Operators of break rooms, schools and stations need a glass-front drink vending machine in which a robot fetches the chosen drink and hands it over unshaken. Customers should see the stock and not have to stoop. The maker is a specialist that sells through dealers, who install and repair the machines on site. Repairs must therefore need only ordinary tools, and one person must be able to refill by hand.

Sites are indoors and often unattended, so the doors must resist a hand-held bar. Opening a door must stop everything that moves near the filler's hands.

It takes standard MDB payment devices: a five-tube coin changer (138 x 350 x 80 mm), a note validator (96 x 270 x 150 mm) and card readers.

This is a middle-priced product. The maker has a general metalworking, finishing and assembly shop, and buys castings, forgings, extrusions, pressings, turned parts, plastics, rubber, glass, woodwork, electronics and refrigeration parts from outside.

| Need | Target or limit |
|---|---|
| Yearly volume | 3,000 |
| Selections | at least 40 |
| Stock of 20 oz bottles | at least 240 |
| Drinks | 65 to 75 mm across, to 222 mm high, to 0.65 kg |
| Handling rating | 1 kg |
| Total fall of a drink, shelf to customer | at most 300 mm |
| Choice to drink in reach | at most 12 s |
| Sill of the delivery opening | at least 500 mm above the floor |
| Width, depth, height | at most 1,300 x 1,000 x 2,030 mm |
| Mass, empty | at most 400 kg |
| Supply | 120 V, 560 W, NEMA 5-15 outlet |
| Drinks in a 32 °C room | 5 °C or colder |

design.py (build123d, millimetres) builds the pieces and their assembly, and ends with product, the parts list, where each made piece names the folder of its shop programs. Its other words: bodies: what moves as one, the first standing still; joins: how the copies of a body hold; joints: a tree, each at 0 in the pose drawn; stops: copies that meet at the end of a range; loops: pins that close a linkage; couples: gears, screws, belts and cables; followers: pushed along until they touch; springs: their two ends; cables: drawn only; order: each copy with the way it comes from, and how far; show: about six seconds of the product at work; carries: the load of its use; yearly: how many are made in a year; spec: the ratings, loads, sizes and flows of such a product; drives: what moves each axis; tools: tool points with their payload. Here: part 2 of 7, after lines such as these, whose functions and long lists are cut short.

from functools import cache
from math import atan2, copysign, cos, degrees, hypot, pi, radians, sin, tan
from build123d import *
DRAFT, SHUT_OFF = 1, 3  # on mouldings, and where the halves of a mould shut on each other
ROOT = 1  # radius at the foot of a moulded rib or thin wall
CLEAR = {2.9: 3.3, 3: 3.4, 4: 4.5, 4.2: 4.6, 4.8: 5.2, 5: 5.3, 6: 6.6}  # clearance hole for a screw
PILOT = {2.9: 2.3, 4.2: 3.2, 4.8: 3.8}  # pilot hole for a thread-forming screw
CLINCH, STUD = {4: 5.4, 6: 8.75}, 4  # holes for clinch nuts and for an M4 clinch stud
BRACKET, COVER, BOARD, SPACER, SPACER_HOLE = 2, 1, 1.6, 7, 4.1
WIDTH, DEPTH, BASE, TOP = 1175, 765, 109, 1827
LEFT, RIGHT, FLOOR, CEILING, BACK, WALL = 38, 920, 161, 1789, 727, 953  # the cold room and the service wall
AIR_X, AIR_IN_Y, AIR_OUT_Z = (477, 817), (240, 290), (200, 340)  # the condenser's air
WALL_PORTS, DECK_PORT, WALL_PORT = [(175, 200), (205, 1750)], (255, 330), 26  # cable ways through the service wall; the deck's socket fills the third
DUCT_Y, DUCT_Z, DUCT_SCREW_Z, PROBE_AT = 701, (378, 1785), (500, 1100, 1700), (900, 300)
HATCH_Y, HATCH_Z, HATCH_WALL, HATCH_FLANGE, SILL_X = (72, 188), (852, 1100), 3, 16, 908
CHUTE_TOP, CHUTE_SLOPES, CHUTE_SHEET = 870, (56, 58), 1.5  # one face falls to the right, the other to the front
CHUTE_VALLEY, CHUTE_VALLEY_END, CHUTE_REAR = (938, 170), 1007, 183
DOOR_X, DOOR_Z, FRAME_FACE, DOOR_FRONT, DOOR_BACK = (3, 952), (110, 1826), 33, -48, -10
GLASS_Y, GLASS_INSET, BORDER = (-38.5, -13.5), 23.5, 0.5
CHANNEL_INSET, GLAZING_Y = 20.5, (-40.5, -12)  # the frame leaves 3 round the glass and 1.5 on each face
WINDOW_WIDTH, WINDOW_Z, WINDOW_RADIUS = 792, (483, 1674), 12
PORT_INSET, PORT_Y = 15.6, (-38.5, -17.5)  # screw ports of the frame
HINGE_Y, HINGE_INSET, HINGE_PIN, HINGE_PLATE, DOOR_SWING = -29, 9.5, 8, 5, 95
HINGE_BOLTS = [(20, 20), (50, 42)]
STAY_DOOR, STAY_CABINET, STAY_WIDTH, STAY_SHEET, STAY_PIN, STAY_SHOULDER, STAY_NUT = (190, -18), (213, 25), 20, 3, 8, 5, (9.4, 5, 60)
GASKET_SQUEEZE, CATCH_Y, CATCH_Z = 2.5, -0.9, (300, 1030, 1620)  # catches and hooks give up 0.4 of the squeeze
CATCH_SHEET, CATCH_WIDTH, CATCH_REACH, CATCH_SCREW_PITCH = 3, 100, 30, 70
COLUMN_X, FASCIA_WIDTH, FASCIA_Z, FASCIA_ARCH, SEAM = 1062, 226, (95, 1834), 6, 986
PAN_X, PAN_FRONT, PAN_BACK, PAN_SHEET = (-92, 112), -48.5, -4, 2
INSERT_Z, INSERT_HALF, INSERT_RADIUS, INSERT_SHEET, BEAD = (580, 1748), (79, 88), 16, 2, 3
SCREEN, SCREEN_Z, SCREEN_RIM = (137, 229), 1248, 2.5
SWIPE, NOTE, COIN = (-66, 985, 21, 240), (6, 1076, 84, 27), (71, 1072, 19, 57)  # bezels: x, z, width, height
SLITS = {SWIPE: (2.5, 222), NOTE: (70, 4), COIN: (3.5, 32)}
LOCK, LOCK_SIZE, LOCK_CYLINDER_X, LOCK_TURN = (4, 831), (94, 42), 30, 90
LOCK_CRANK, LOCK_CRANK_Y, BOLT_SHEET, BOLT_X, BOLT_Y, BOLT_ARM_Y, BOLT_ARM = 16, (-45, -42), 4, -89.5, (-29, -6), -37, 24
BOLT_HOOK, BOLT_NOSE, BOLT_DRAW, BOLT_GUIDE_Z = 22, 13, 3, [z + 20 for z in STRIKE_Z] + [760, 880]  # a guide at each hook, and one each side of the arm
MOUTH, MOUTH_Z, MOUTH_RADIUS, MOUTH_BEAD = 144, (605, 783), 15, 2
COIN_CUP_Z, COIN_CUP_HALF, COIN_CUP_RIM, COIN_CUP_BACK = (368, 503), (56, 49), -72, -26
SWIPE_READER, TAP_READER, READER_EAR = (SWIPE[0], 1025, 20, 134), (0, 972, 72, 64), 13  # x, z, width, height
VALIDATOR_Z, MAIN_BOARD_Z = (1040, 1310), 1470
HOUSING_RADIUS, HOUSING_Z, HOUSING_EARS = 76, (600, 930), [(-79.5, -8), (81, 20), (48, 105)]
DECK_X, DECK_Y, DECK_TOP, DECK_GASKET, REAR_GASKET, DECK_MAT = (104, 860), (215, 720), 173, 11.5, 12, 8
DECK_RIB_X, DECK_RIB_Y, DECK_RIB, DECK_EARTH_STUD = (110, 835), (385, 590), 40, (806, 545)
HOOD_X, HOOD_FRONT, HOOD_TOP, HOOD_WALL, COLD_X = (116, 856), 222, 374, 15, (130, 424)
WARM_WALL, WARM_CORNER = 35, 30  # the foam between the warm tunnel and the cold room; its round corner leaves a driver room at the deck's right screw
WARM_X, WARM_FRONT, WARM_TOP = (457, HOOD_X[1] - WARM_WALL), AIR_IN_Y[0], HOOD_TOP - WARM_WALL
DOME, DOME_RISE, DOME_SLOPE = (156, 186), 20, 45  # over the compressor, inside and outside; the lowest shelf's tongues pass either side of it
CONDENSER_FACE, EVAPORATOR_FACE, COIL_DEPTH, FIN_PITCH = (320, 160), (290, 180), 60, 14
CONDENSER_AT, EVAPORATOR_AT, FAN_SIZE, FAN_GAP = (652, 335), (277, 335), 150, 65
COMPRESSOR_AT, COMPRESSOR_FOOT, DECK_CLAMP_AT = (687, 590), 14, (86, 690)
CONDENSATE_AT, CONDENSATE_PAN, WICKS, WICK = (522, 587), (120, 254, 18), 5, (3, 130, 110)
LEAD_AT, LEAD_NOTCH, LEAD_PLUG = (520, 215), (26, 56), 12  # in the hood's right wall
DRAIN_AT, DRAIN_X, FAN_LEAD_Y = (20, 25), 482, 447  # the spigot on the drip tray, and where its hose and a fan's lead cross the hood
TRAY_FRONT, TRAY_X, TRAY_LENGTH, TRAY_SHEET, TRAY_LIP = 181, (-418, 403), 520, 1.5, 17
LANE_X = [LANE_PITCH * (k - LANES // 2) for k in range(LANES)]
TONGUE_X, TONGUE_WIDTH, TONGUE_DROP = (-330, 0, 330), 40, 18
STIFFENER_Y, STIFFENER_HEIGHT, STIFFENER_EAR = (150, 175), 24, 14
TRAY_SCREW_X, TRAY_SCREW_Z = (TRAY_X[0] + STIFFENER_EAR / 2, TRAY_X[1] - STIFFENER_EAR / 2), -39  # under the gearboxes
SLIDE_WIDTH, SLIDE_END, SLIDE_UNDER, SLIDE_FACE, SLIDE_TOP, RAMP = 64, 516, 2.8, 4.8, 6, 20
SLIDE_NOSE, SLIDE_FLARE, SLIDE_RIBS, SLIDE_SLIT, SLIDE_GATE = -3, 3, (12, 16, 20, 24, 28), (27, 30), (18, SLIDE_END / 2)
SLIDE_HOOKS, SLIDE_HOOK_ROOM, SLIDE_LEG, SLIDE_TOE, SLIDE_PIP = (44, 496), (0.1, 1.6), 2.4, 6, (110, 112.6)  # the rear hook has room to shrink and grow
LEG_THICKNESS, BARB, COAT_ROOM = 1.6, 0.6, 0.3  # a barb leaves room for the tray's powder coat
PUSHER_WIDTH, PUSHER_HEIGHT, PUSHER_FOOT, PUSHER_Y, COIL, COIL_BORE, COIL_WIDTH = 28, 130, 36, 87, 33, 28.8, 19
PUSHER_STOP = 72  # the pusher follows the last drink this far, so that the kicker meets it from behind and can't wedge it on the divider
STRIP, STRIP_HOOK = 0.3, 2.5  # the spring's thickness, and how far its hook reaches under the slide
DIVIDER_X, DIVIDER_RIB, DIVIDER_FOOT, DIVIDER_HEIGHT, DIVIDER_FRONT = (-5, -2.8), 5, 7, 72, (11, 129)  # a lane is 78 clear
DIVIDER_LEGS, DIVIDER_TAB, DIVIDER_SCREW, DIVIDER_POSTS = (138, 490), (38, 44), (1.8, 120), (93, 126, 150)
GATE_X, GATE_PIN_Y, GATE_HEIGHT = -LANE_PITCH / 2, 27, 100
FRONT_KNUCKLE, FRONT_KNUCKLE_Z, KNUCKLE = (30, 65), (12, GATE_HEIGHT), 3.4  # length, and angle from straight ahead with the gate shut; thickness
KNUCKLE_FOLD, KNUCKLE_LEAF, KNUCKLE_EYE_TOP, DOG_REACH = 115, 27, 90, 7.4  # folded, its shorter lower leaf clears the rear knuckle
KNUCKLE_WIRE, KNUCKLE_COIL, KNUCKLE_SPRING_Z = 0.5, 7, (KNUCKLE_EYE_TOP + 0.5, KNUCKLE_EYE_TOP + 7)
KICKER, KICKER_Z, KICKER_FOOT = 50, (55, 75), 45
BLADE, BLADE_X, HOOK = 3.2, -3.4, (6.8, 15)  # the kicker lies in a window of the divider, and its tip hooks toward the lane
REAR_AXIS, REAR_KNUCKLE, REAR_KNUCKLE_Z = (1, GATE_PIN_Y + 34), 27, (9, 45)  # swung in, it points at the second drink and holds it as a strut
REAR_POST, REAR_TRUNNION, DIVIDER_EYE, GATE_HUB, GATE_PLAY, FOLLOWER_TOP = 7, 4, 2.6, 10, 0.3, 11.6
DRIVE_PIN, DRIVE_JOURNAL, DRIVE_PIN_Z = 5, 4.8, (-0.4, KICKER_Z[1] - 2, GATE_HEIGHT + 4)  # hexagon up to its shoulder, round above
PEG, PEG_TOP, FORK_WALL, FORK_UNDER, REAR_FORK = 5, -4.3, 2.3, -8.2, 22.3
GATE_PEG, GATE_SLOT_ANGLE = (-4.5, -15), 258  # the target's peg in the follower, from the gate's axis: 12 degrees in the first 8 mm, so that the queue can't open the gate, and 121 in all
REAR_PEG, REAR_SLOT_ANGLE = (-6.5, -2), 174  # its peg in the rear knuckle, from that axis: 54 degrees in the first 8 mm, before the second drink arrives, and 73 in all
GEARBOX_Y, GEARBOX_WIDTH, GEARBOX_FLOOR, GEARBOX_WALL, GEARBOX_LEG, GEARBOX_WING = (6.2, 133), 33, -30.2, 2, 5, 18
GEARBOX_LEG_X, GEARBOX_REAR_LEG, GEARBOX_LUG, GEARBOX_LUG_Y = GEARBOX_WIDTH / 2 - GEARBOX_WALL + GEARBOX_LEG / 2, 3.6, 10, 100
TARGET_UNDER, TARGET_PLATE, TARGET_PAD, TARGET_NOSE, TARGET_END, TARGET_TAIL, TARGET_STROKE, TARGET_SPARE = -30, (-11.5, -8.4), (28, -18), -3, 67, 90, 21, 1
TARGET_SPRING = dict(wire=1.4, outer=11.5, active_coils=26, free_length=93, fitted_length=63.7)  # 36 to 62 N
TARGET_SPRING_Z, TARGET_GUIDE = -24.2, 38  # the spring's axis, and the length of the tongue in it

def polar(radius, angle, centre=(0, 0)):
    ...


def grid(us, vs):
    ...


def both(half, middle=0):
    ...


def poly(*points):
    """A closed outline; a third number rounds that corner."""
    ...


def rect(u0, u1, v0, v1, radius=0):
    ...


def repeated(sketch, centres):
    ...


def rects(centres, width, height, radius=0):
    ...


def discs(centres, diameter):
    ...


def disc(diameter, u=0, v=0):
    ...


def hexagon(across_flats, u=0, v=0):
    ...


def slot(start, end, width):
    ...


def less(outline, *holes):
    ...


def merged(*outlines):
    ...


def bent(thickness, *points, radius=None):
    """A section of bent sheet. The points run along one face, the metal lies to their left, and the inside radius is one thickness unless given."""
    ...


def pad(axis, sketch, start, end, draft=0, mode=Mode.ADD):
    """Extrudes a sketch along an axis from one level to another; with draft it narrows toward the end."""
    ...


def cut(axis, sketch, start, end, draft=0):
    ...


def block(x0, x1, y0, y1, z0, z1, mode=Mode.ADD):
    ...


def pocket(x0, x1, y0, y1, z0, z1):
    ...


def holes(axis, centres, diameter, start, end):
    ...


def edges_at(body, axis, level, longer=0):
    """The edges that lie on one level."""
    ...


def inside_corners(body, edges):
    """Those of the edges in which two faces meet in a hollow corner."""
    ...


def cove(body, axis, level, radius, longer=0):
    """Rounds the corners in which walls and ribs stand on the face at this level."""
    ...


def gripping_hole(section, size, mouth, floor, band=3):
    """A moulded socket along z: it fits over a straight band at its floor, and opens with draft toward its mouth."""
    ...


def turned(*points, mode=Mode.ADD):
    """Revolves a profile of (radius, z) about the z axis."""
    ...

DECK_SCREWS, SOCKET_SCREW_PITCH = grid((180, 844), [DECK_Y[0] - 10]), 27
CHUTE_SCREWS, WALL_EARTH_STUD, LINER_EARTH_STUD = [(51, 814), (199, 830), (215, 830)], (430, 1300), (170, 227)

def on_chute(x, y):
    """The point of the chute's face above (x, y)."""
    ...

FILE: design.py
def make_discharge_chute():
    """A trough whose valley leads the drink, foot first, from the hatch to the port. The port swings past its lower edge."""
    t, (right, front), (x0, y0), leg = CHUTE_SHEET, map(radians, CHUTE_SLOPES), CHUTE_VALLEY, 4
    start, end = on_chute(x0, y0), on_chute(CHUTE_VALLEY_END, y0 - (CHUTE_VALLEY_END - x0) * tan(right) / tan(front))
    normals, valley = (Vector(sin(right), 0, cos(right)), Vector(0, -sin(front), cos(front))), (end - start).normalized()
    left, rear = valley.cross(normals[0]) * leg, normals[1].cross(valley) * leg
    ear, near, top, far, shoulder = WALL + 5.5, HATCH_Y[0] + 7, on_chute(x0, CHUTE_REAR).Z, 1050, CHUTE_REAR - leg * cos(front)
    faces = ([start + left, end + left, *(on_chute(*p) for p in ((984, 72), (968, 36), (ear, 36), (ear, near), (SILL_X, near), (SILL_X, (start + left).Y)))],
             [start + rear, end + rear, *(on_chute(*p) for p in ((1036, 134), (far, 145), (far, shoulder), (ear, shoulder), (ear, (start + rear).Y)))])
    with BuildPart() as chute:
        for corners, normal in zip(faces, normals):
            extrude(Face(Wire.make_polygon(corners)), t, dir=-normal)
        extrude(Plane(start, x_dir=left, z_dir=left.cross(rear)) * bent(t, (leg, 0), (0, 0), polar(leg, left.get_angle(rear))), (end - start).length, dir=valley)
        pad("x", bent(t, (222, top), (CHUTE_REAR, top), (shoulder, on_chute(x0, shoulder).Z)), ear, far)
        pad("y", bent(t, (ear, top), (WALL, top), (WALL, top - 26)), 192, 222)
        pad("y", bent(t, (ear, on_chute(ear, 0).Z), (WALL + t, on_chute(WALL + t, 0).Z), (WALL + t, CHUTE_SCREWS[0][1] + 8)), 36, 66)
        holes("x", CHUTE_SCREWS, CLEAR[4.2], WALL, WALL + t)
    return chute.part


# ---------------------------------------------------------------- Cooling deck
COIL_SCREWS = [(x + side, y - COIL_DEPTH / 2 - 8) for x, y in (CONDENSER_AT, EVAPORATOR_AT) for side in both(120)]
FAN_SCREWS = [(x + side, y + FAN_GAP + 34) for x, y in (CONDENSER_AT, EVAPORATOR_AT) for side in both(55)]
COMPRESSOR_SCREWS = grid(both(85, COMPRESSOR_AT[0]), both(72, COMPRESSOR_AT[1]))
COIL_PORTS, SUCTION_PORT, COMPRESSOR_PORTS, PORT_HEIGHT = [(-130, 42), (130, 42)], (130, 130), [(-92, -30), (100, -108)], 24
TUBES = {"discharge": (Vector(COMPRESSOR_AT) + COMPRESSOR_PORTS[1], Vector(CONDENSER_AT) + COIL_PORTS[1]),
         "liquid": (Vector(CONDENSER_AT) + COIL_PORTS[0], Vector(EVAPORATOR_AT) + COIL_PORTS[1]),
         "suction": (Vector(COMPRESSOR_AT) + COMPRESSOR_PORTS[0], Vector(EVAPORATOR_AT) + SUCTION_PORT)}
TUBE, TUBE_WALL, TUBE_BEND, TUBE_FOOT, TUBE_RISE, TUBE_LOOP = 6, 0.8, 15, PORT_HEIGHT - 10, 44, (42, 140)


def make_deck_pan():
    """It is flanged all round. With the rail at the left and the lowest shelf out, the deck draws forward and lifts over the track."""
    t, (x0, x1), (y0, y1) = BRACKET, DECK_X, DECK_Y
    with BuildPart() as pan:
        pad("y", bent(t, (x1, FLOOR), (x1, DECK_TOP), (x0, DECK_TOP), (x0, FLOOR)), y0 + 3 * t, y1 - 3 * t)
        pad("x", bent(t, (y1, FLOOR), (y1, DECK_TOP), (y0, DECK_TOP), (y0, FLOOR + t), (y0 - 19, FLOOR + t)), x0 + 3 * t, x1 - 3 * t)
        cut("z", rect(*AIR_X, *AIR_IN_Y), DECK_TOP - t, DECK_TOP)
        cut("z", rects(grid([(COLD_X[1] + WARM_X[0]) / 2], range(290, 700, 120)), 6, 105), DECK_TOP - t, DECK_TOP)  # they keep the warm half's heat from the cold half
        holes("z", DECK_SCREWS, CLEAR[4.2], FLOOR, FLOOR + t)
        holes("z", COIL_SCREWS + FAN_SCREWS, PILOT[4.2], DECK_TOP - t, DECK_TOP)
        holes("z", COMPRESSOR_SCREWS, CLINCH[6], DECK_TOP - t, DECK_TOP)
        holes("z", [DECK_EARTH_STUD], STUD, DECK_TOP - t, DECK_TOP)
    return pan.part


def make_deck_rib():
    """Welded under the pan it makes a box, which carries the deck across its slots and stands on the floor."""
    (front, rear), under = both(DECK_RIB / 2), DECK_TOP - BRACKET
    with BuildPart() as rib:
        pad("x", bent(BRACKET, (front, under), (front, FLOOR), (rear, FLOOR), (rear, under)), *DECK_RIB_X)
    return rib.part


def make_deck_socket():
    """It fills its way through the service wall; its flange stands on z = 0."""
    with BuildPart() as socket:
        pad("z", rects([(0, 0)], 36, 36, 4), 0, 3)
        turned((0, RIGHT - WALL - 5), (WALL_PORT / 2 - 0.2, RIGHT - WALL - 5), (WALL_PORT / 2 - 0.2, 1), (12, 1), (12, 15), (9.5, 15), (9.5, 3), (0, 3))
        holes("z", grid(*[both(SOCKET_SCREW_PITCH / 2)] * 2), CLEAR[2.9], 0, 3)
    return socket.part


def make_deck_plug():
    with BuildPart() as plug:
        turned((0, 4), (9.4, 4), (9.4, 15), (12, 15), (12, 5), (15, 5), (15, 19, 1), (12, 19), (12, 30), (9, 37), (0, 37))
    return plug.part


def make_deck_gasket():
    with BuildPart() as gasket:
        pad("z", less(rect(AIR_X[0] - 12, AIR_X[1] + 12, AIR_IN_Y[0] - 12, AIR_IN_Y[1] + 4), rect(*AIR_X, AIR_IN_Y[0], AIR_IN_Y[1] - 6)), FLOOR, FLOOR + DECK_GASKET)
    return gasket.part


def make_rear_gasket():
    """It is glued to the liner's back, and the deck is pushed 5 mm into it: the warm tunnel then opens only to the outside.
    It covers the liner's steel as far as the outlet's edge."""
    outline = merged(rect(HOOD_X[0], WARM_X[0], FLOOR, HOOD_TOP), rect(WARM_X[0], WARM_X[1] + HOOD_WALL, FLOOR, WARM_TOP + HOOD_WALL))
    with BuildPart() as gasket:
        pad("y", less(outline, rect(*AIR_X, *AIR_OUT_Z, 3), rect(*COLD_X, DECK_TOP + 3, HOOD_TOP + 9, 3)), BACK - REAR_GASKET, BACK)
    return gasket.part


def make_deck_mat():
    """Foam under the floor of the warm tunnel."""
    under = DECK_TOP - BRACKET
    with BuildPart() as mat:
        pad("z", less(rect(COLD_X[1], HOOD_X[1], HOOD_FRONT, BACK - REAR_GASKET), rect(AIR_X[0] - 12, AIR_X[1] + 12, DECK_Y[0], AIR_IN_Y[1] + 14)), under - DECK_MAT, under)
        for y in DECK_RIB_Y:
            pocket(DECK_RIB_X[0], DECK_RIB_X[1] + 1, *both(DECK_RIB / 2 + 0.5, y), FLOOR, under)
        holes("z", COMPRESSOR_SCREWS + FAN_SCREWS[:2], 12, under - DECK_MAT, under)
    return mat.part


def make_lead_plug():
    """It is slit, laid round the deck's leads and squeezed into the hood's notch."""
    (y, z), (width, height), x = LEAD_AT, LEAD_NOTCH, HOOD_X[1] - HOOD_WALL
    with BuildPart() as plug:
        pad("x", less(rect(*both(width / 2 + 2, y), DECK_TOP, DECK_TOP + height + 3), disc(15, y, z)), x + 1, x + 1 + LEAD_PLUG)
    return plug.part


def make_deck_clamp():
    """Its origin is on the floor of the cold room, under its bolt."""
    t, rise = BRACKET, DECK_TOP - FLOOR + BRACKET
    with BuildPart() as clamp:
        pad("y", bent(t, (DECK_X[0] - DECK_CLAMP_AT[0] + 10, rise), (-16, rise), (-16, 0)), -15, 15)
        holes("z", [(0, 0)], CLEAR[6], 0, rise)
    return clamp.part


def make_deck_spacer():
    with BuildPart() as spacer:
        pad("z", less(disc(12), disc(6.4)), 0, DECK_TOP - FLOOR)
    return spacer.part


def warm_outline(left, rear, wall=0):
    """The warm tunnel seen from above, with so much wall in front and on the right."""
    right, front = WARM_X[1] + wall, WARM_FRONT - wall
    return poly((left, front), (right, front, WARM_CORNER + wall), (right, rear), (left, rear))


def hood_room():
    """A cold and a warm tunnel. In each, cheeks lie against the coil and a partition round the fan, so that the air can't pass them by.
    The jambs of their mouths lean, since the mould shuts on itself there."""
    coil, fan, drain, ceiling = CONDENSER_AT[1], CONDENSER_AT[1] + FAN_GAP, EVAPORATOR_AT[1] + DRAIN_AT[0], HOOD_TOP - HOOD_WALL
    front, rear, jamb = HOOD_FRONT + HOOD_WALL, DECK_Y[1] - HOOD_WALL, (ceiling - DECK_TOP) * tan(radians(SHUT_OFF))
    mouths = [(rect(x0 + 1, x1 - 1, *both(2 * HOOD_WALL, y)), top) for (x0, x1), y, top in ((COLD_X, front, ceiling), (COLD_X, rear, ceiling), (WARM_X, rear, WARM_TOP))]
    rooms = [(rect(*COLD_X, front, fan - 10), ceiling), (rect(*COLD_X, fan + 20, rear), ceiling), (rect(*WARM_X, fan + 20, rear), WARM_TOP),
             (merged(warm_outline(WARM_X[0], coil - 15), rects([CONDENSER_AT], CONDENSER_FACE[0] + 4, 40), rect(*WARM_X, coil + 15, fan - 10)), WARM_TOP)]
    notches = [(slot(start, end, 14), 68) for start, end in TUBES.values()]  # stopped with mastic once the hood is on
    notches += [(rect(COLD_X[1] - 9, WARM_X[0] + 9, *both(6, y)), height) for y, height in ((drain, 34), (FAN_LEAD_Y, 20))]
    notches += [(rects([(x, fan + 5)], 14, 46), height) for x, height in ((DRAIN_X, 32), (EVAPORATOR_AT[0] + SUCTION_PORT[0], 9))]
    notches += [(rects([(HOOD_X[1] - WARM_WALL / 2, LEAD_AT[0])], WARM_WALL + 15, LEAD_NOTCH[0]), LEAD_NOTCH[1])]
    with BuildPart(mode=Mode.PRIVATE) as room:
        for outline, top in rooms:
            pad("z", outline, DECK_TOP, top, 0.6)
        for outline, top in mouths:
            pad("z", outline, DECK_TOP, top, SHUT_OFF)
        pad("z", disc(DOME[0], *COMPRESSOR_AT), WARM_TOP, WARM_TOP + DOME_RISE, DOME_SLOPE)
        pad("z", rect(COLD_X[0] + jamb + 2, COLD_X[1] - jamb - 2, DUCT_Y + 2, BACK - 3), ceiling, HOOD_TOP + 1, SHUT_OFF)  # the outlet under the air duct
        pad("z", rects(grid((CONDENSER_AT[0], EVAPORATOR_AT[0]), [fan + 5]), FAN_SIZE + 5, 44), DECK_TOP, DECK_TOP + FAN_SIZE + 17, 0.6)
        for outline, height in notches:
            pad("z", outline, DECK_TOP, DECK_TOP + height, 2)
    return room.part


def make_deck_hood():
    """Moulded foam that guides the deck's air and keeps its warm half from the cold room. It lifts off once the deck is drawn out."""
    # The foam is rigid closed-cell polyurethane, as in the cabinet's walls
    with BuildPart() as hood:
        pad("z", merged(rect(HOOD_X[0], COLD_X[1], HOOD_FRONT, DECK_Y[1]), warm_outline(COLD_X[1], DECK_Y[1], WARM_WALL)), DECK_TOP, HOOD_TOP, 0.6)
        pad("z", disc(DOME[1], *COMPRESSOR_AT), HOOD_TOP, HOOD_TOP + DOME_RISE, DOME_SLOPE)
        pad("z", rect(*COLD_X, DUCT_Y - 13, DUCT_Y), HOOD_TOP, DUCT_Z[0] + 1.5, DRAFT)  # lies against the air duct
        add(hood_room(), mode=Mode.SUBTRACT)
    return hood.part


def tube_port(x, y, foot=0):
    pad("z", disc(12, x, y), foot, PORT_HEIGHT)
    holes("z", [(x, y)], 6.1, TUBE_FOOT, PORT_HEIGHT)


def finned_coil(length, height, ports):
    depth, fins = COIL_DEPTH, length // (2 * FIN_PITCH)
    block(-length / 2, length / 2, -depth / 2 - 16, depth / 2 + 18, 0, 2)
    pad("z", rects(grid([FIN_PITCH * k for k in range(-fins, fins + 1)], [0]), 1.5, depth), 2, height)
    pad("x", discs(grid([0], (45, height - 20)), 9), -length / 2, length / 2)
    for x, y in ports:
        block(x - 6, x + 6, 0, y, 0, 8)
        tube_port(x, y)
    holes("z", grid(both(120), [-depth / 2 - 8]), CLEAR[4.2], 0, 2)


def make_condenser():
    with BuildPart() as coil:
        finned_coil(*CONDENSER_FACE, COIL_PORTS)
    return coil.part


def make_evaporator():
    length, depth, (spigot_y, spigot_z) = EVAPORATOR_FACE[0], COIL_DEPTH, DRAIN_AT
    with BuildPart() as coil:
        finned_coil(*EVAPORATOR_FACE, [SUCTION_PORT, COIL_PORTS[1]])
        block(*both(length / 2), *both(depth / 2 + 2), spigot_z - 5, spigot_z - 3)  # the drip tray, on a web
        block(*both(length / 2), -1, 1, 2, spigot_z - 5)
        pad("z", less(rects([(0, 0)], length, depth + 4), rects([(0, 0)], length - 2, depth + 2)), spigot_z - 3, spigot_z + 7)
        pad("x", disc(6, spigot_y, spigot_z), length / 2, length / 2 + 7)
        holes("x", [DRAIN_AT], 4.5, length / 2 - 1, length / 2 + 7)
    return coil.part


def make_fan():
    half = FAN_SIZE / 2
    centre = (0, half + 8)
    with BuildPart() as fan:
        pad("y", less(rect(-half, half, 0, FAN_SIZE + 16), disc(FAN_SIZE - 8, *centre)), -14, 24)
        pad("y", disc(56, *centre), -14, 24)
        for k in range(5):
            pad("y", poly(*(polar(r, 72 * k + a, centre) for r, a in ((24, 0), (68, 8), (68, 48), (24, 50)))), -8, -5)
        pad("y", rect(-half, half, half + 4, half + 12), 20, 24)
        block(-half, half, 24, 42, 0, 2)
        holes("z", grid(both(55), [34]), CLEAR[4.2], 0, 2)
    return fan.part


def make_compressor():
    feet, plate = grid(both(85), both(72)), COMPRESSOR_FOOT - 6
    with BuildPart() as compressor:
        pad("z", discs(feet, 20), 0, COMPRESSOR_FOOT)  # rubber grommets on steel sleeves
        pad("z", rect(-98, 98, -84, 84, 12), plate, plate + 2)
        turned((0, plate + 2), (55, plate + 2), (84, 38, 30), (84, 100), (87, 100), (87, 106), (84, 106), (84, 180, 55), (0, 180))
        block(70, 112, -30, 30, 48, 108)  # terminal cover and start relay
        for x, y in COMPRESSOR_PORTS:
            pad("z", slot((x, y), (x * 0.8, y * 0.7), 12), plate, plate + 2)
            tube_port(x, y, plate)
        holes("z", feet, CLEAR[6], 0, COMPRESSOR_FOOT)
    return compressor.part


def tube_corners(name):
    """From the first port to the second. At the compressor a tall hairpin lets it rock on its rubber feet."""
    (start, end), (width, height) = TUBES[name], TUBE_LOOP
    rises = [(0, TUBE_RISE)] if name == "liquid" else [(0, height), (width, height), (width, TUBE_RISE)]
    return [(along, TUBE_FOOT + up) for along, up in [(0, 0), *rises, ((end - start).length, TUBE_RISE), ((end - start).length, 0)]]


def refrigerant_tube(name):
    """Its origin is at the first port, on the deck."""
    with BuildLine(Plane.XZ) as path:
        FilletPolyline(*tube_corners(name), radius=TUBE_BEND)
    sweep(Plane.XY.offset(TUBE_FOOT) * less(disc(TUBE), disc(TUBE - 2 * TUBE_WALL)), path.line)


def make_discharge_tube():
    with BuildPart() as tube:
        refrigerant_tube("discharge")
    return tube.part


def make_liquid_tube():
    with BuildPart() as tube:
        refrigerant_tube("liquid")
    return tube.part


def make_suction_tube():
    with BuildPart() as tube:
        refrigerant_tube("suction")
    return tube.part


def condensate_outline(wall):
    return rects([(0, 0)], CONDENSATE_PAN[0] - 2 * wall, CONDENSATE_PAN[1] - 2 * wall, 10 - wall)


def make_condensate_pan():
    """It holds 0.45 litres, more than a defrost gives."""
    with BuildPart() as pan:
        pad("z", condensate_outline(0), CONDENSATE_PAN[2], 0, 3)
        cut("z", condensate_outline(2), CONDENSATE_PAN[2], 2, 3)
        cove(pan, "z", 2, ROOT)
        fillet(edges_at(pan, "z", 0), ROOT + 2)
    return pan.part


def make_wicks():
    """They stand in the pan, along the condenser's warm air, and dry it from 0.14 m2."""
    thickness, length, height = WICK
    with BuildPart() as wicks:
        pad("z", rects([(0, 0)], 20 * WICKS, length), 0, 2)
        pad("z", rects(grid([20 * (k - WICKS // 2) for k in range(WICKS)], [0]), thickness, length), 2, height)
    return wicks.part


def make_temperature_probe():
    with BuildPart() as probe:
        block(-10, 10, -4, 4, 0, 2)
        pad("x", disc(7, 0, 5), -15, 15)
    return probe.part

# ---------------------------------------------------------------- Shelves and lanes
def make_tray():
    t, rear = TRAY_SHEET, TRAY_LENGTH
    gates = [x + GATE_X for x in LANE_X]
    dividers = gates + [-gates[0]]
    with BuildPart() as tray:
        pad("x", bent(t, (rear, -TONGUE_DROP + 2 * t), (rear, 0), (0, 0), (0, -TRAY_LIP)), *TRAY_X)
        for x in TONGUE_X:
            pad("x", bent(t, (rear + 14, -TONGUE_DROP), (rear, -TONGUE_DROP), (rear, -5)), *both(TONGUE_WIDTH / 2, x))
        slots = [
            *(repeated(rect(-5.2, 5.2, y - SLIDE_LEG - SLIDE_TOE - 0.4, y + room), grid(LANE_X, [0])) for y, room in zip(SLIDE_HOOKS, SLIDE_HOOK_ROOM)),
            repeated(rect(-5.5, 5.5, SLIDE_PIP[0] - COAT_ROOM, SLIDE_PIP[1] + 1), grid(LANE_X, [0])),
            rects(grid([x + DIVIDER_X[0] + 1.5 for x in dividers], [y + 1.9 for y in DIVIDER_LEGS]), 3.4, 4),
            rects(grid([x + sum(DIVIDER_X) / 2 for x in dividers], [sum(DIVIDER_TAB) / 2]), 2.8, DIVIDER_TAB[1] - DIVIDER_TAB[0] + 0.6),
            discs(grid([x + DIVIDER_SCREW[0] for x in dividers], [DIVIDER_SCREW[1]]), CLEAR[2.9]),
            rects([(x + side, GEARBOX_Y[0] + 1.4) for x in gates for side in both(GEARBOX_LEG_X)], GEARBOX_LEG + 0.6, 3),
            rects([(x + side, GEARBOX_LUG_Y) for x in gates for side in both((GEARBOX_WIDTH - GEARBOX_WALL) / 2)], GEARBOX_WALL + 0.4, GEARBOX_LUG + 0.4),
            rects(grid(gates, [GEARBOX_Y[1] - 1.4]), GEARBOX_REAR_LEG + 0.6, 3),
            discs(grid(gates, [GATE_PIN_Y]), GATE_HUB + 0.4),
            repeated(merged(disc(REAR_POST + 0.4), slot((0, 0), (0, REAR_KNUCKLE), BLADE + 0.6)), grid([x + REAR_AXIS[0] for x in gates], [REAR_AXIS[1]])),  # the rear knuckle goes up through this
        ]
        for sketch in slots:
            cut("z", sketch, 1, -t - 1)
    return tray.part


def make_tray_stiffener():
    """It is no wider than its tray. Its lower flange stands on the supports' ledges, and its ears are screwed to their arms."""
    t, (front, rear), (left, right) = TRAY_SHEET, STIFFENER_Y, TRAY_X
    with BuildPart() as stiffener:
        pad("x", bent(t, (rear, 2 * t - STIFFENER_HEIGHT), (rear, -t), (front, -t)), left, right)
        pad("x", bent(t, (front + 10, -STIFFENER_HEIGHT), (rear, -STIFFENER_HEIGHT), (rear, -10)), left + STIFFENER_EAR + 2, right - STIFFENER_EAR - 2)
        for x in TRAY_SCREW_X:
            block(*both(STIFFENER_EAR / 2, x), rear - t, rear, TRAY_SCREW_Z - STIFFENER_EAR / 2, -10)
        holes("y", grid(TRAY_SCREW_X, [TRAY_SCREW_Z]), CLEAR[4.2], rear - t, rear)
    return stiffener.part


def snap_leg(x, width, y, out, root, catch, barb=BARB, thickness=LEG_THICKNESS):
    """A leg from level root, with a barb beyond level catch that looks along y toward out."""
    way = copysign(1, catch - root)
    tip = catch + 2.4 * way
    pad("z", rect(*both(width / 2, x), y, y - out * thickness), root, tip, 0.6)
    pad("x", poly((y - out * 0.5, catch), (y + out * barb, catch), (y + out * barb, catch + 0.5 * way), (y - out * 0.2, tip), (y - out * 0.5, tip)), *both(width / 2 - 0.3, x))


def make_slide():
    """It is dropped in and pushed back until its pip snaps into the tray. Both hooks point rearward, the way that the pusher's spring pulls it."""
    half, ribs = SLIDE_WIDTH / 2, [side * x for x in SLIDE_RIBS for side in (-1, 1)]
    edge = [(half, SLIDE_END), (half, 10), (half + SLIDE_FLARE, SLIDE_NOSE)]
    with BuildPart() as slide:
        pad("z", less(poly(*edge, *[(-x, y) for x, y in edge[::-1]]), discs([(x + copysign(2, x), SLIDE_NOSE) for x in ribs], 2.4)), SLIDE_UNDER, SLIDE_FACE)
        for x in ribs + list(both(half - 0.8)):
            pad("x", poly((SLIDE_NOSE + 2, SLIDE_FACE), (SLIDE_END, SLIDE_FACE), (SLIDE_END, SLIDE_TOP), (RAMP, SLIDE_TOP)), *both(0.8, x))
        pad("z", disc(5.4, *SLIDE_GATE), SLIDE_FACE, SLIDE_TOP)  # the mould is gated here
        for x, start in ((12, 14), (25, 66)):
            pad("z", rects(grid(both(x), [(SLIDE_END + start) / 2]), 1.4, SLIDE_END - start), SLIDE_UNDER, 0)
        pad("z", rects(grid(both(half - 2.5), [PUSHER_STOP - 1.4]), 5, 2.8), SLIDE_UNDER, 0)  # the pusher's hooks stop on these
        pocket(*both(COIL_WIDTH / 2 + 0.5), *SLIDE_SLIT, SLIDE_UNDER, SLIDE_FACE)  # anchors the spring
        for y in SLIDE_HOOKS:
            pocket(-5.5, 5.5, y, y + SLIDE_TOE + 1, SLIDE_UNDER, SLIDE_FACE)
            snap_leg(0, 10, y, 1, SLIDE_UNDER, -TRAY_SHEET - COAT_ROOM, SLIDE_TOE, SLIDE_LEG)
        pad("z", rect(-5, 5, *SLIDE_PIP), SLIDE_UNDER, -BARB, DRAFT)
        cut("x", poly((SLIDE_PIP[0] + 0.8, -BARB), (SLIDE_PIP[1], -BARB), (SLIDE_PIP[1], COAT_ROOM)), -5, 5)
    return slide.part


def make_pusher():
    edge, deck = SLIDE_WIDTH / 2 + 0.3, SLIDE_TOP + 0.2
    side = [(edge + 2.2, deck + 2.4), (edge + 2.2, 0.2), (edge - 3.6, 0.2), (edge - 3.6, SLIDE_UNDER - 0.3), (edge, SLIDE_UNDER - 0.3), (edge, deck), (COIL_WIDTH / 2 + 1, deck), (COIL_WIDTH / 2 + 1, deck + 2.4)]
    with BuildPart() as pusher:
        pad("y", poly((-PUSHER_WIDTH / 2, deck), (PUSHER_WIDTH / 2, deck), (PUSHER_WIDTH / 2, PUSHER_HEIGHT, 12), (-PUSHER_WIDTH / 2, PUSHER_HEIGHT, 12)), 0, 2.5)
        for way in (-1, 1):
            pad("y", rect(way * (COIL_WIDTH / 2 + 1.4), way * (COIL_WIDTH / 2 + 3.6), deck + 1, PUSHER_HEIGHT - 12), 2, PUSHER_FOOT - 1, 0.55)
        cove(pusher, "y", 2.5, 0.8)
        for way in (-1, 1):
            pad("y", poly(*[(way * x, z) for x, z in side]), 0, PUSHER_FOOT, 0.55)
        cut("x", poly((4, PUSHER_HEIGHT - 12), (PUSHER_FOOT, COIL), (PUSHER_FOOT, PUSHER_HEIGHT), (4, PUSHER_HEIGHT)), *both(PUSHER_WIDTH / 2))
    return pusher.part


def make_pusher_spring():
    """The strip is hooked round the rear edge of the slide's slit, the way that it is pulled, and runs to its coil behind the pusher."""
    edge, centre = SLIDE_SLIT[1], PUSHER_Y + 2.5 + COIL / 2
    with BuildPart() as spring:
        pad("x", poly((edge + STRIP_HOOK, SLIDE_UNDER - STRIP), (edge + STRIP_HOOK, SLIDE_UNDER), (edge, SLIDE_UNDER), (edge, SLIDE_FACE), (centre, SLIDE_FACE), (centre, SLIDE_FACE + STRIP),
                      (edge - STRIP, SLIDE_FACE + STRIP), (edge - STRIP, SLIDE_UNDER - STRIP)), *both(COIL_WIDTH / 2))
        pad("x", less(disc(COIL, centre, SLIDE_FACE + COIL / 2 + 0.1), disc(COIL_BORE, centre, SLIDE_FACE + COIL / 2 + 0.1)), *both(COIL_WIDTH / 2))
    return spring.part


def tapered(diameter, length):
    """What the gate's draft leaves of a diameter after this length."""
    return diameter - 2 * length * tan(radians(0.55))


REAR_EYE_Z = (REAR_KNUCKLE_Z[1] + GATE_PLAY, REAR_KNUCKLE_Z[1] + GATE_PLAY + DIVIDER_EYE)
FORK_TOP, FORK_GROOVE = -TRAY_SHEET - COAT_ROOM, PEG + GATE_PLAY
TARGET_PEGS = [(GATE_PEG[0], GATE_PIN_Y + GATE_PEG[1]), (REAR_AXIS[0] + REAR_PEG[0], REAR_AXIS[1] + REAR_PEG[1])]


def make_gate_frame():
    """The clear divider, about the plane of the gate's pin. Its flat face is the right wall of one lane, and its ribs are the left wall of the next.
    The screw holds its front, and both barbs look toward it, so that they catch deeper in the cold."""
    (face, back), (nose, height), (screw_x, screw_y), (rear_x, rear_y) = DIVIDER_X, DIVIDER_FRONT, DIVIDER_SCREW, REAR_AXIS
    post, top, catch = DIVIDER_POSTS[0], GATE_HEIGHT + 1, -TRAY_SHEET - COAT_ROOM
    with BuildPart() as frame:
        pad("x", poly((nose, -5), (SLIDE_END, -5), (SLIDE_END, DIVIDER_HEIGHT, 10), (210, DIVIDER_HEIGHT), (160, height, 10), (nose, height, 10)), face, back)
        pad("x", merged(rect(post, DIVIDER_POSTS[1] + 2, -2, 1.8), rect(DIVIDER_POSTS[2], 476, -2, 1.8)), back, DIVIDER_FOOT, 0.6)
        ribs = merged(*(rect(y, y + 2, -2, top) for y in DIVIDER_POSTS), rect(post, SLIDE_END - 10, 30, 31.8), rect(post, SLIDE_END - 10, 60, 61.8), rect(GATE_PIN_Y - 7, 170, top, top + DIVIDER_EYE))
        pad("x", ribs, back, DIVIDER_RIB, 0.6)
        cove(frame, "x", back, ROOT)
        cut("y", poly((face, -5), (face, 0), (back, 0), polar(12, 0.6, (back, 0)), (back + 12, -5)), nose, SLIDE_END)  # the sole, with its draft
        block(face, back, *DIVIDER_TAB, 0.1 - TRAY_SHEET, 0)
        for y in DIVIDER_LEGS:
            pocket(face, back, y - 2, y + 4.4, 0, 12)
            pad("x", poly((y, 12), (y, catch), (y - 0.8, catch), (y - 0.8, catch - 0.6), (y + 0.6, catch - 4), (y + 2.4, catch - 4), (y + 2.4, 12)), face, face + 3)
        pad("x", rect(*both(3.1, screw_y), 0, 9), back, screw_x + 3.1, 0.6)
        pad("x", rect(*both(REAR_POST / 2 + 1, rear_y), *REAR_EYE_Z), back, DIVIDER_RIB, 0.6)
        pocket(face, back + ROOT, nose, GATE_PIN_Y + GATE_HUB / 2 + 0.5, 0, top - 0.2)  # for the hubs and the open front knuckle
        pocket(face, back, nose, GATE_PIN_Y + KICKER - 5, REAR_EYE_Z[1] + 0.4, KICKER_Z[1] + 1)  # the kicker's window
        holes("z", [DIVIDER_SCREW], PILOT[2.9], -1, 9)
        holes("z", [(0, GATE_PIN_Y)], DRIVE_JOURNAL + GATE_PLAY, top - 1, top + 4)
        holes("z", [REAR_AXIS], REAR_TRUNNION + GATE_PLAY, *REAR_EYE_Z)
    return frame.part


def on_knuckle(along, ahead):
    """A point by the shut front knuckle: so far along it, and so far ahead of its middle plane."""
    return polar(ahead, FRONT_KNUCKLE[1] - 180, polar(along, FRONT_KNUCKLE[1] - 90))


def knuckle_blade(root, length=FRONT_KNUCKLE[0]):
    half = KNUCKLE / 2
    return poly(on_knuckle(root, -half), (*on_knuckle(length + half, -half), half - 0.3), (*on_knuckle(length + half, half), half - 0.3), on_knuckle(root, half))


def make_gate_knuckles():
    """The front knuckle lies on the kicker's dog and holds the first drink. A drink that is loaded from the front folds it in, against its spring."""
    (foot, top), seat, root = FRONT_KNUCKLE_Z, KICKER_Z[1] + GATE_PLAY, GATE_HUB / 2 + GATE_PLAY
    with BuildPart() as knuckle:
        pad("z", knuckle_blade(root), seat, REAR_EYE_Z[1] + 1, 0.55)
        pad("z", knuckle_blade(root, KNUCKLE_LEAF), seat, foot, 0.55)
        pad("z", knuckle_blade(GATE_HUB / 2 - 1), seat, top, 0.55)
        pad("z", disc(GATE_HUB), seat, KNUCKLE_EYE_TOP, 0.55)
        cut("z", disc(DRIVE_JOURNAL + 0.5), seat, KNUCKLE_EYE_TOP, 0.55)
    return knuckle.part


def make_kicker():
    """It is a slip fit on the drive pin, and hangs on its shoulder, so that the hub has no lasting strain.
    Its dog lets the front knuckle open, and its blade then sweeps the first drink right into the cup."""
    (low, high), knee, shoulder = KICKER_Z, (BLADE_X, KICKER - HOOK[1]), DRIVE_PIN_Z[1]
    face = tapered(KNUCKLE, high + GATE_PLAY - low) / 2 + 0.02
    with BuildPart() as kicker:
        pad("z", disc(GATE_HUB), low, KICKER_FOOT, 0.55)
        pad("z", disc(GATE_HUB), low, high, 0.55)
        pad("z", merged(slot((BLADE_X, 1.5), knee, BLADE), slot(knee, (BLADE_X + HOOK[0], KICKER), BLADE)), low, high, 0.55)
        pad("z", poly(*(on_knuckle(*p) for p in ((3, face), (DOG_REACH, face), (DOG_REACH - 0.4, face + 1.3), (1.5, face + 3)))), low, high, 0.55)
        gripping_hole(hexagon, DRIVE_PIN + 0.04, KICKER_FOOT, shoulder, 6)
        cut("z", disc(DRIVE_JOURNAL + 0.1), shoulder, high)
    return kicker.part


def in_fork(peg, angle, along):
    """A point of the slot in which a peg runs, so far along it from where it passes the axis."""
    way = Vector(polar(1, angle))
    return Vector(peg) + way * (along - Vector(peg).dot(way))


def rear_knuckle_underside():
    """The mould forms the room under the blade from below; the slide and the pusher's foot pass in it."""
    with BuildPart(mode=Mode.PRIVATE) as room:
        pad("z", rect(*both(BLADE), REAR_POST / 2 - 0.6, REAR_KNUCKLE + BLADE), FORK_TOP, REAR_KNUCKLE_Z[0], 0.55)
    return room.part


def make_rear_knuckle():
    """It swings in between the first two drinks while the front knuckle still stands, and holds the queue. Its post turns in the tray and in the divider's eye."""
    root, start, end, beyond = (in_fork(REAR_PEG, REAR_SLOT_ANGLE, along) for along in (0, -REAR_PEG[0] - 1, REAR_FORK, REAR_FORK + 10))
    (low, high), width, aside = REAR_KNUCKLE_Z, FORK_GROOVE + 2 * FORK_WALL, Vector(polar(10, REAR_SLOT_ANGLE + 90))
    with BuildPart() as knuckle:
        pad("z", disc(REAR_POST), FORK_TOP, low + 8, 0.55)
        pad("z", disc(REAR_POST - 2), low + 8, high, 0.55)
        pad("z", slot((0, 0), (0, REAR_KNUCKLE), BLADE + 0.2), FORK_TOP, high, 0.55)
        add(rear_knuckle_underside(), mode=Mode.SUBTRACT)
        pad("z", disc(REAR_TRUNNION), high, REAR_EYE_Z[1], 0.55)
        pad("z", less(slot(root, end, width), poly(*(tuple(p)[:2] for p in (end - aside, end + aside, beyond + aside, beyond - aside)))), FORK_TOP, FORK_UNDER, 0.55)
        cut("z", slot(start, beyond, FORK_GROOVE), FORK_UNDER, PEG_TOP + GATE_PLAY, 0.55)
        cut("z", disc(3, 0.4, -0.8), FORK_UNDER, low + 5, 0.55)
    return knuckle.part


KNUCKLE_SPRING_TIPS = on_knuckle(20, -1.65), (DIVIDER_X[1] + 0.15, 18)


def make_knuckle_spring():
    """A torsion spring round the drive pin: one leg lies behind the front knuckle, the other on the divider."""
    wire, (low, high), radius = KNUCKLE_WIRE, KNUCKLE_SPRING_Z, KNUCKLE_COIL / 2 - KNUCKLE_WIRE / 2
    with BuildPart() as spring:
        pad("z", less(disc(KNUCKLE_COIL), disc(KNUCKLE_COIL - 2 * wire)), low, high)
        pad("z", slot(on_knuckle(0.8, 0.1 - radius), KNUCKLE_SPRING_TIPS[0], wire), low, low + wire)
        pad("z", slot(polar(radius, 110), KNUCKLE_SPRING_TIPS[1], wire), high - wire, high)
    return spring.part


DRIVE_PIN_PROFILE = [(DRIVE_JOURNAL / 2, DRIVE_PIN_Z[1]), (DRIVE_JOURNAL / 2, DRIVE_PIN_Z[2] - 0.4), (DRIVE_JOURNAL / 2 - 0.4, DRIVE_PIN_Z[2])]


def make_drive_pin():
    foot, shoulder, top = DRIVE_PIN_Z
    with BuildPart() as pin:
        pad("z", hexagon(DRIVE_PIN), foot, shoulder)
        turned((0, shoulder), *DRIVE_PIN_PROFILE, (0, top))
    return pin.part


def make_gate_follower():
    """Its hub turns in the tray and grips the drive pin, and the target's first peg runs in its groove."""
    root, end = (in_fork(GATE_PEG, GATE_SLOT_ANGLE, along) for along in (0, hypot(*GATE_PEG) + GATE_PLAY))
    with BuildPart() as follower:
        pad("z", slot(root, end, FORK_GROOVE + 2 * FORK_WALL), FORK_TOP, FORK_UNDER, 0.55)
        cut("z", slot(root, end, FORK_GROOVE), FORK_UNDER, PEG_TOP + GATE_PLAY, 0.55)
        pad("z", disc(GATE_HUB), FORK_TOP, FOLLOWER_TOP, 0.55)
        gripping_hole(hexagon, DRIVE_PIN - 0.05, FOLLOWER_TOP, DRIVE_PIN_Z[0], 6)
    return follower.part


def make_gate_target():
    """The plunger strikes its pad; the spring sits in line with it, on the tail, and holds it against the tray's lip. Its two pegs work the gate."""
    half, front, (under, top), (width, brow), end = GEARBOX_WIDTH / 2 - GEARBOX_WALL - 0.3, TRAY_SHEET + 0.1, TARGET_PLATE, TARGET_PAD, TARGET_END
    with BuildPart() as target:
        pad("x", merged(rect(front + 1, end - 1, TARGET_UNDER + 1, under + 1), rect(end - 1, end + TARGET_GUIDE, *both(4.1, TARGET_SPRING_Z))), -1.2, 1.2)
        for way in (-1, 1):
            pad("x", merged(rect(front, TARGET_TAIL, under, top), rect(TARGET_TAIL - 2.5, TARGET_TAIL, top, -TRAY_SHEET - 0.3)), 0, way * half, 0.55)
            pad("x", merged(rect(front, front + 2.8, TARGET_UNDER, under + 1), rect(front, end, TARGET_UNDER, TARGET_UNDER + 2.5), rect(end - 2.5, end, TARGET_UNDER, under + 1)), 0, way * (half - 0.3), 0.55)
            pad("x", less(rect(TARGET_NOSE, front + 1, TARGET_UNDER, brow), rect(TARGET_NOSE + 2.6, front + 1, TARGET_UNDER + 3.5, brow - 3.5)), 0, way * width / 2, 0.55)
        fillet(inside_corners(target, [edge for edge in target.edges() if front + 2 < edge.center().Y < end - 2]), ROOT)
        for way in (-1, 1):  # clear of the radii in the gearbox
            cut("y", poly((way * (half - 1.4), TARGET_UNDER - 0.1), (way * half, TARGET_UNDER - 0.1), (way * half, TARGET_UNDER + 1.3)), TARGET_NOSE, end)
        for x, y in TARGET_PEGS:
            pad("z", disc(PEG, x, y), top - 0.5, PEG_TOP, 0.55)
            cut("z", disc(1.6, x, y), PEG_TOP, top - 1, 0.55)
    return target.part


def gearbox_room():
    half, (front, rear), wall = GEARBOX_WIDTH / 2, GEARBOX_Y, GEARBOX_WALL
    with BuildPart(mode=Mode.PRIVATE) as room:
        pad("z", rect(wall - half, half - wall, front - 5, rear - wall), -TRAY_SHEET, GEARBOX_FLOOR, 0.6)
        pad("z", rect(-half - 1, half + 1, front + wall, front + wall + 1.8), -TRAY_SHEET, -18, DRAFT)  # slits, so that the front legs can spring
        pad("z", rect(-half - 1, 0, front + wall, REAR_AXIS[1] + REAR_FORK + 3), -TRAY_SHEET, FORK_UNDER - 0.4, DRAFT)  # the forks swing over the left wall
    return room.part


def make_gearbox():
    """A channel, open toward the tray's lip. The lugs take the thrust of the spring and of the pegs."""
    half, (front, rear), wall, top, bottom = GEARBOX_WIDTH / 2, GEARBOX_Y, GEARBOX_WALL, -TRAY_SHEET, GEARBOX_FLOOR - GEARBOX_WALL
    with BuildPart() as box:
        pad("z", rect(-half, half, front, rear), top, bottom, 0.6)
        pad("z", rect(*both(GEARBOX_LEG_X + GEARBOX_LEG / 2), front, front + wall), top, bottom, 0.6)
        with BuildPart() as wing:
            pad("z", rect(half - 1, half + GEARBOX_WING, front + 5, front + 5 + wall), top, bottom, 0.6)
            cut("y", poly((half + GEARBOX_WING + 1, top - 1), (half - 1.5, bottom), (half + GEARBOX_WING + 1, bottom)), front, rear)
        add(wing.part)
        add(gearbox_room(), mode=Mode.SUBTRACT)
        fillet(inside_corners(box, [edge for edge in box.edges() if edge.center().Y > GEARBOX_LUG_Y or edge.length > GEARBOX_LUG_Y]), ROOT)
        for way in (-1, 1):
            pad("z", rect(way * 6, way * 7.6, TARGET_END + TARGET_STROKE + TARGET_SPARE, rear - 1.5), GEARBOX_FLOOR, GEARBOX_FLOOR + 8, DRAFT)
            block(way * (half - wall), way * half, *both(GEARBOX_LUG / 2, GEARBOX_LUG_Y), top, -0.1)
            snap_leg(way * GEARBOX_LEG_X, GEARBOX_LEG, front, -1, top, COAT_ROOM, 0.8)
        snap_leg(0, GEARBOX_REAR_LEG, rear, 1, top, COAT_ROOM)
    return box.part


def coil_spring(sizes):
    with BuildPart() as spring:
        pad("z", less(disc(sizes["outer"]), disc(sizes["outer"] - 2 * sizes["wire"])), 0, sizes["fitted_length"])
    return spring.part


def make_target_spring():
    return coil_spring(TARGET_SPRING)


# ---------------------------------------------------------------- Glass door and hinges
DOOR_WIDTH, DOOR_HEIGHT = DOOR_X[1] - DOOR_X[0], DOOR_Z[1] - DOOR_Z[0]
DOOR_CENTRE = (sum(DOOR_X) / 2, 0, sum(DOOR_Z) / 2)
FRAME_WALL, STAY_HOLE = 2.4, 6.2
PIN_INSET, CATCH_SCREWS = HINGE_INSET - DOOR_X[0], grid(PORT_Y, [z for middle in CATCH_Z for z in both(CATCH_SCREW_PITCH / 2, middle)])


def door_section():
    """The frame's extrusion, in (distance from the outer edge, y): a box with two screw ports, a hinge port and the glazing channel."""
    channel, (lip, heel) = CHANNEL_INSET, GLAZING_Y
    outline = poly((0, DOOR_BACK, 1), (0, DOOR_FRONT + 3, 2), (5, DOOR_FRONT, 6), (FRAME_FACE, lip - 2.4, 1), (FRAME_FACE, lip), (channel, lip), (channel, heel), (FRAME_FACE, heel), (FRAME_FACE, DOOR_BACK, 1))
    room = poly((FRAME_WALL, DOOR_BACK - FRAME_WALL, 1), (FRAME_WALL, DOOR_FRONT + 4, 1), (5.5, DOOR_FRONT + 2.8, 2), (channel - 2.2, DOOR_FRONT + 5, 1), (channel - 2.2, DOOR_BACK - FRAME_WALL, 1))
    ports = grid([PORT_INSET], PORT_Y)
    room = less(room, disc(HINGE_PIN + 4.4, PIN_INSET, HINGE_Y), discs(ports, 8), rect(PORT_INSET - 4, channel, DOOR_FRONT, PORT_Y[0]), rect(PORT_INSET - 4, channel, PORT_Y[1], DOOR_BACK))
    return less(outline, room, disc(HINGE_PIN + 0.2, PIN_INSET, HINGE_Y), discs(ports, PILOT[4.8]))


def door_member(length):
    """A mitred length of the frame along z, its outer edge at x = 0."""
    pad("z", door_section(), *both(length / 2))
    for way in (-1, 1):
        cut("y", poly((0, way * length / 2), (FRAME_FACE + 1, way * length / 2), (FRAME_FACE + 1, way * (length / 2 - FRAME_FACE - 1))), DOOR_FRONT - 1, 0)


def door_stile():
    door_member(DOOR_HEIGHT)
    holes("x", grid(PORT_Y, both(DOOR_HEIGHT / 2 - PORT_INSET)), CLEAR[4.8], -1, FRAME_FACE)


def make_door_stile():
    with BuildPart() as stile:
        door_stile()
    return stile.part


def make_latch_stile():
    with BuildPart() as stile:
        door_stile()
        holes("x", [(y, DOOR_CENTRE[2] - z) for y, z in CATCH_SCREWS], PILOT[4.2], -1, 4)
    return stile.part


def make_door_rail():
    with BuildPart() as rail:
        door_member(DOOR_WIDTH)
        holes("x", grid([HINGE_Y], both(DOOR_WIDTH / 2 - PIN_INSET)), HINGE_PIN + 0.2, -1, 14)
        holes("x", [(STAY_DOOR[1], DOOR_CENTRE[0] - STAY_DOOR[0])], STAY_HOLE, -1, 4)
    return rail.part


def door_outline(inset):
    return rects([(0, 0)], DOOR_WIDTH - 2 * inset, DOOR_HEIGHT - 2 * inset)


def make_glass():
    with BuildPart() as glass:
        pad("y", door_outline(GLASS_INSET), *GLASS_Y)
    return glass.part


def make_glazing():
    with BuildPart() as glazing:
        pad("y", less(door_outline(CHANNEL_INSET), door_outline(FRAME_FACE)), *GLAZING_Y)
        cut("y", door_outline(GLASS_INSET), *GLASS_Y)
        cut("y", door_outline(GLASS_INSET + 2), GLASS_Y[0] - BORDER, GLASS_Y[0])
    return glazing.part


def make_door_border():
    low, high = (z - DOOR_CENTRE[2] for z in WINDOW_Z)
    with BuildPart() as border:
        pad("y", door_outline(GLASS_INSET + 2), GLASS_Y[0] - BORDER, GLASS_Y[0])
        cut("y", rect(*both(WINDOW_WIDTH / 2), low, high, WINDOW_RADIUS), DOOR_FRONT, 0)
    return border.part


def make_door_gasket():
    """Its magnetic strip clings to the steel shell all round."""
    with BuildPart() as gasket:
        pad("y", less(door_outline(7), door_outline(19)), DOOR_BACK, GASKET_SQUEEZE)
    return gasket.part


def make_door_catch():
    """It reaches behind the service door, so that the one lock holds both doors. The top one presses the glass door's switch."""
    x = DOOR_X[1]
    with BuildPart() as catch:
        pad("z", bent(CATCH_SHEET, (x + CATCH_REACH, CATCH_Y), (x, CATCH_Y), (x, PORT_Y[0] - 6)), *both(CATCH_WIDTH / 2))
        holes("x", grid(PORT_Y, both(CATCH_SCREW_PITCH / 2)), CLEAR[4.2], x, x + CATCH_SHEET)
    return catch.part


def make_hinge_plate():
    with BuildPart() as plate:
        pad("z", poly((1, HINGE_Y - 12, 7), (24, HINGE_Y - 12, 10), (32, 0), (64, 26, 4), (64, 54, 4), (1, 54, 4)), *both(HINGE_PLATE / 2))
        holes("z", HINGE_BOLTS, CLEAR[6], *both(HINGE_PLATE))
        holes("z", [(HINGE_INSET, HINGE_Y)], 6, *both(HINGE_PLATE))
    return plate.part


def stay_length(swing):
    """From the door's pin to the cabinet's."""
    hinge = Vector(HINGE_INSET, HINGE_Y)
    return (hinge + (Vector(STAY_DOOR) - hinge).rotate(Axis.Z, -swing) - Vector(STAY_CABINET)).length


def make_stay():
    """It turns on the door's pin, and its slot runs on the cabinet's pin under the base until the door is fully open."""
    end = stay_length(DOOR_SWING) - 0.2
    with BuildPart() as stay:
        pad("z", less(slot((0, 0), (end + 4, 0), STAY_WIDTH), disc(STAY_PIN + 0.4), slot((stay_length(0) - 4, 0), (end, 0), STAY_PIN + 0.4)), 0, STAY_SHEET)
    return stay.part


def make_stay_screw():
    with BuildPart() as screw:
        turned((0, -8), (3, -8), (3, 0), (STAY_PIN / 2, 0), (STAY_PIN / 2, STAY_SHOULDER), (7, STAY_SHOULDER), (7, STAY_SHOULDER + 3, 1), (0, STAY_SHOULDER + 3))
        cut("z", hexagon(4), STAY_SHOULDER, STAY_SHOULDER + 3)
    return screw.part


def make_stay_nut():
    """A tapped bar that is slid into the door rail's hollow before the frame is screwed together. The hollow keeps it from turning."""
    width, thickness, length = STAY_NUT
    with BuildPart() as nut:
        pad("z", less(rects([(0, 0)], length, width, 1), disc(6)), 0, thickness)
    return nut.part


HINGE_PIN_PROFILE = [(0, -HINGE_PLATE), (2.6, -HINGE_PLATE), (3.015, 0.5 - HINGE_PLATE), (3.015, 0), (6, 0), (6, 1), (HINGE_PIN / 2, 1), (HINGE_PIN / 2, 17), (HINGE_PIN / 2 - 1, 18), (0, 18)]


def make_hinge_pin():
    with BuildPart() as pin:
        turned(*HINGE_PIN_PROFILE)
    return pin.part


# ---------------------------------------------------------------- Service door
LOCK_SPINDLE = (LOCK_CYLINDER_X, LOCK[1])
LOCK_SCREWS, SCREEN_SCREWS = grid((-22, 2), [LOCK[1]]), grid(both(57), both(98, SCREEN_Z))
SWIPE_STUDS, TAP_STUDS = grid([0], both((SWIPE_READER[3] + READER_EAR) / 2)), grid(both(25), [(TAP_READER[3] + READER_EAR) / 2])
READER_STUDS = [(reader[0] + x, reader[1] + z) for reader, studs in ((SWIPE_READER, SWIPE_STUDS), (TAP_READER, TAP_STUDS)) for x, z in studs]
BOLT_GUIDES, BOLT_ARM_Z = grid([sum(BOLT_Y) / 2], BOLT_GUIDE_Z), LOCK[1] - LOCK_CRANK
VALIDATOR_STUDS, VALIDATOR_FLANGE = grid(both(26, NOTE[0]), [VALIDATOR_Z[0] - 9]) + grid(both(55, NOTE[0]), [NOTE[1] + 40]), 3
PORT_PLATE_SCREWS = grid(both(47.5), [HOUSING_Z[1] + 14])
PAN_INSIDE = PAN_FRONT + PAN_SHEET
SERVICE_PIVOT = (WIDTH - HINGE_INSET - COLUMN_X, HINGE_Y)


def mouth(grow=0):
    return rect(*both(MOUTH / 2 + grow), MOUTH_Z[0] - grow, MOUTH_Z[1] + grow, MOUTH_RADIUS + grow)


def coin_opening(grow=0):
    (z0, z1), (low, high) = COIN_CUP_Z, COIN_CUP_HALF
    return poly(*((way * x, z, 9 + grow) for way, x, z in ((-1, low + grow, z0 - grow), (1, low + grow, z0 - grow), (1, high + grow, z1 + grow), (-1, high + grow, z1 + grow))))


def slit(bezel, grow=0):
    width, height = SLITS[bezel]
    return rects([bezel[:2]], width + 2 * grow, height + 2 * grow)


def barrel(z0, z1, halves, arch, radius):
    """A tall outline with bowed sides (half its width at the bottom, the middle and the top) and arched ends."""
    low, middle, high = halves
    with BuildSketch() as outline:
        with BuildLine():
            for way in (-1, 1):
                ThreePointArc((way * low, z0 + arch), (way * middle, (z0 + z1) / 2), (way * high, z1 - arch))
            ThreePointArc((-low, z0 + arch), (0, z0), (low, z0 + arch))
            ThreePointArc((-high, z1 - arch), (0, z1), (high, z1 - arch))
        make_face()
        fillet(outline.vertices(), radius)
    return outline.sketch


def insert_outline(grow=0):
    end, middle = (half + grow for half in INSERT_HALF)
    return barrel(INSERT_Z[0] - grow, INSERT_Z[1] + grow, (end, middle, end), 3, INSERT_RADIUS + grow)
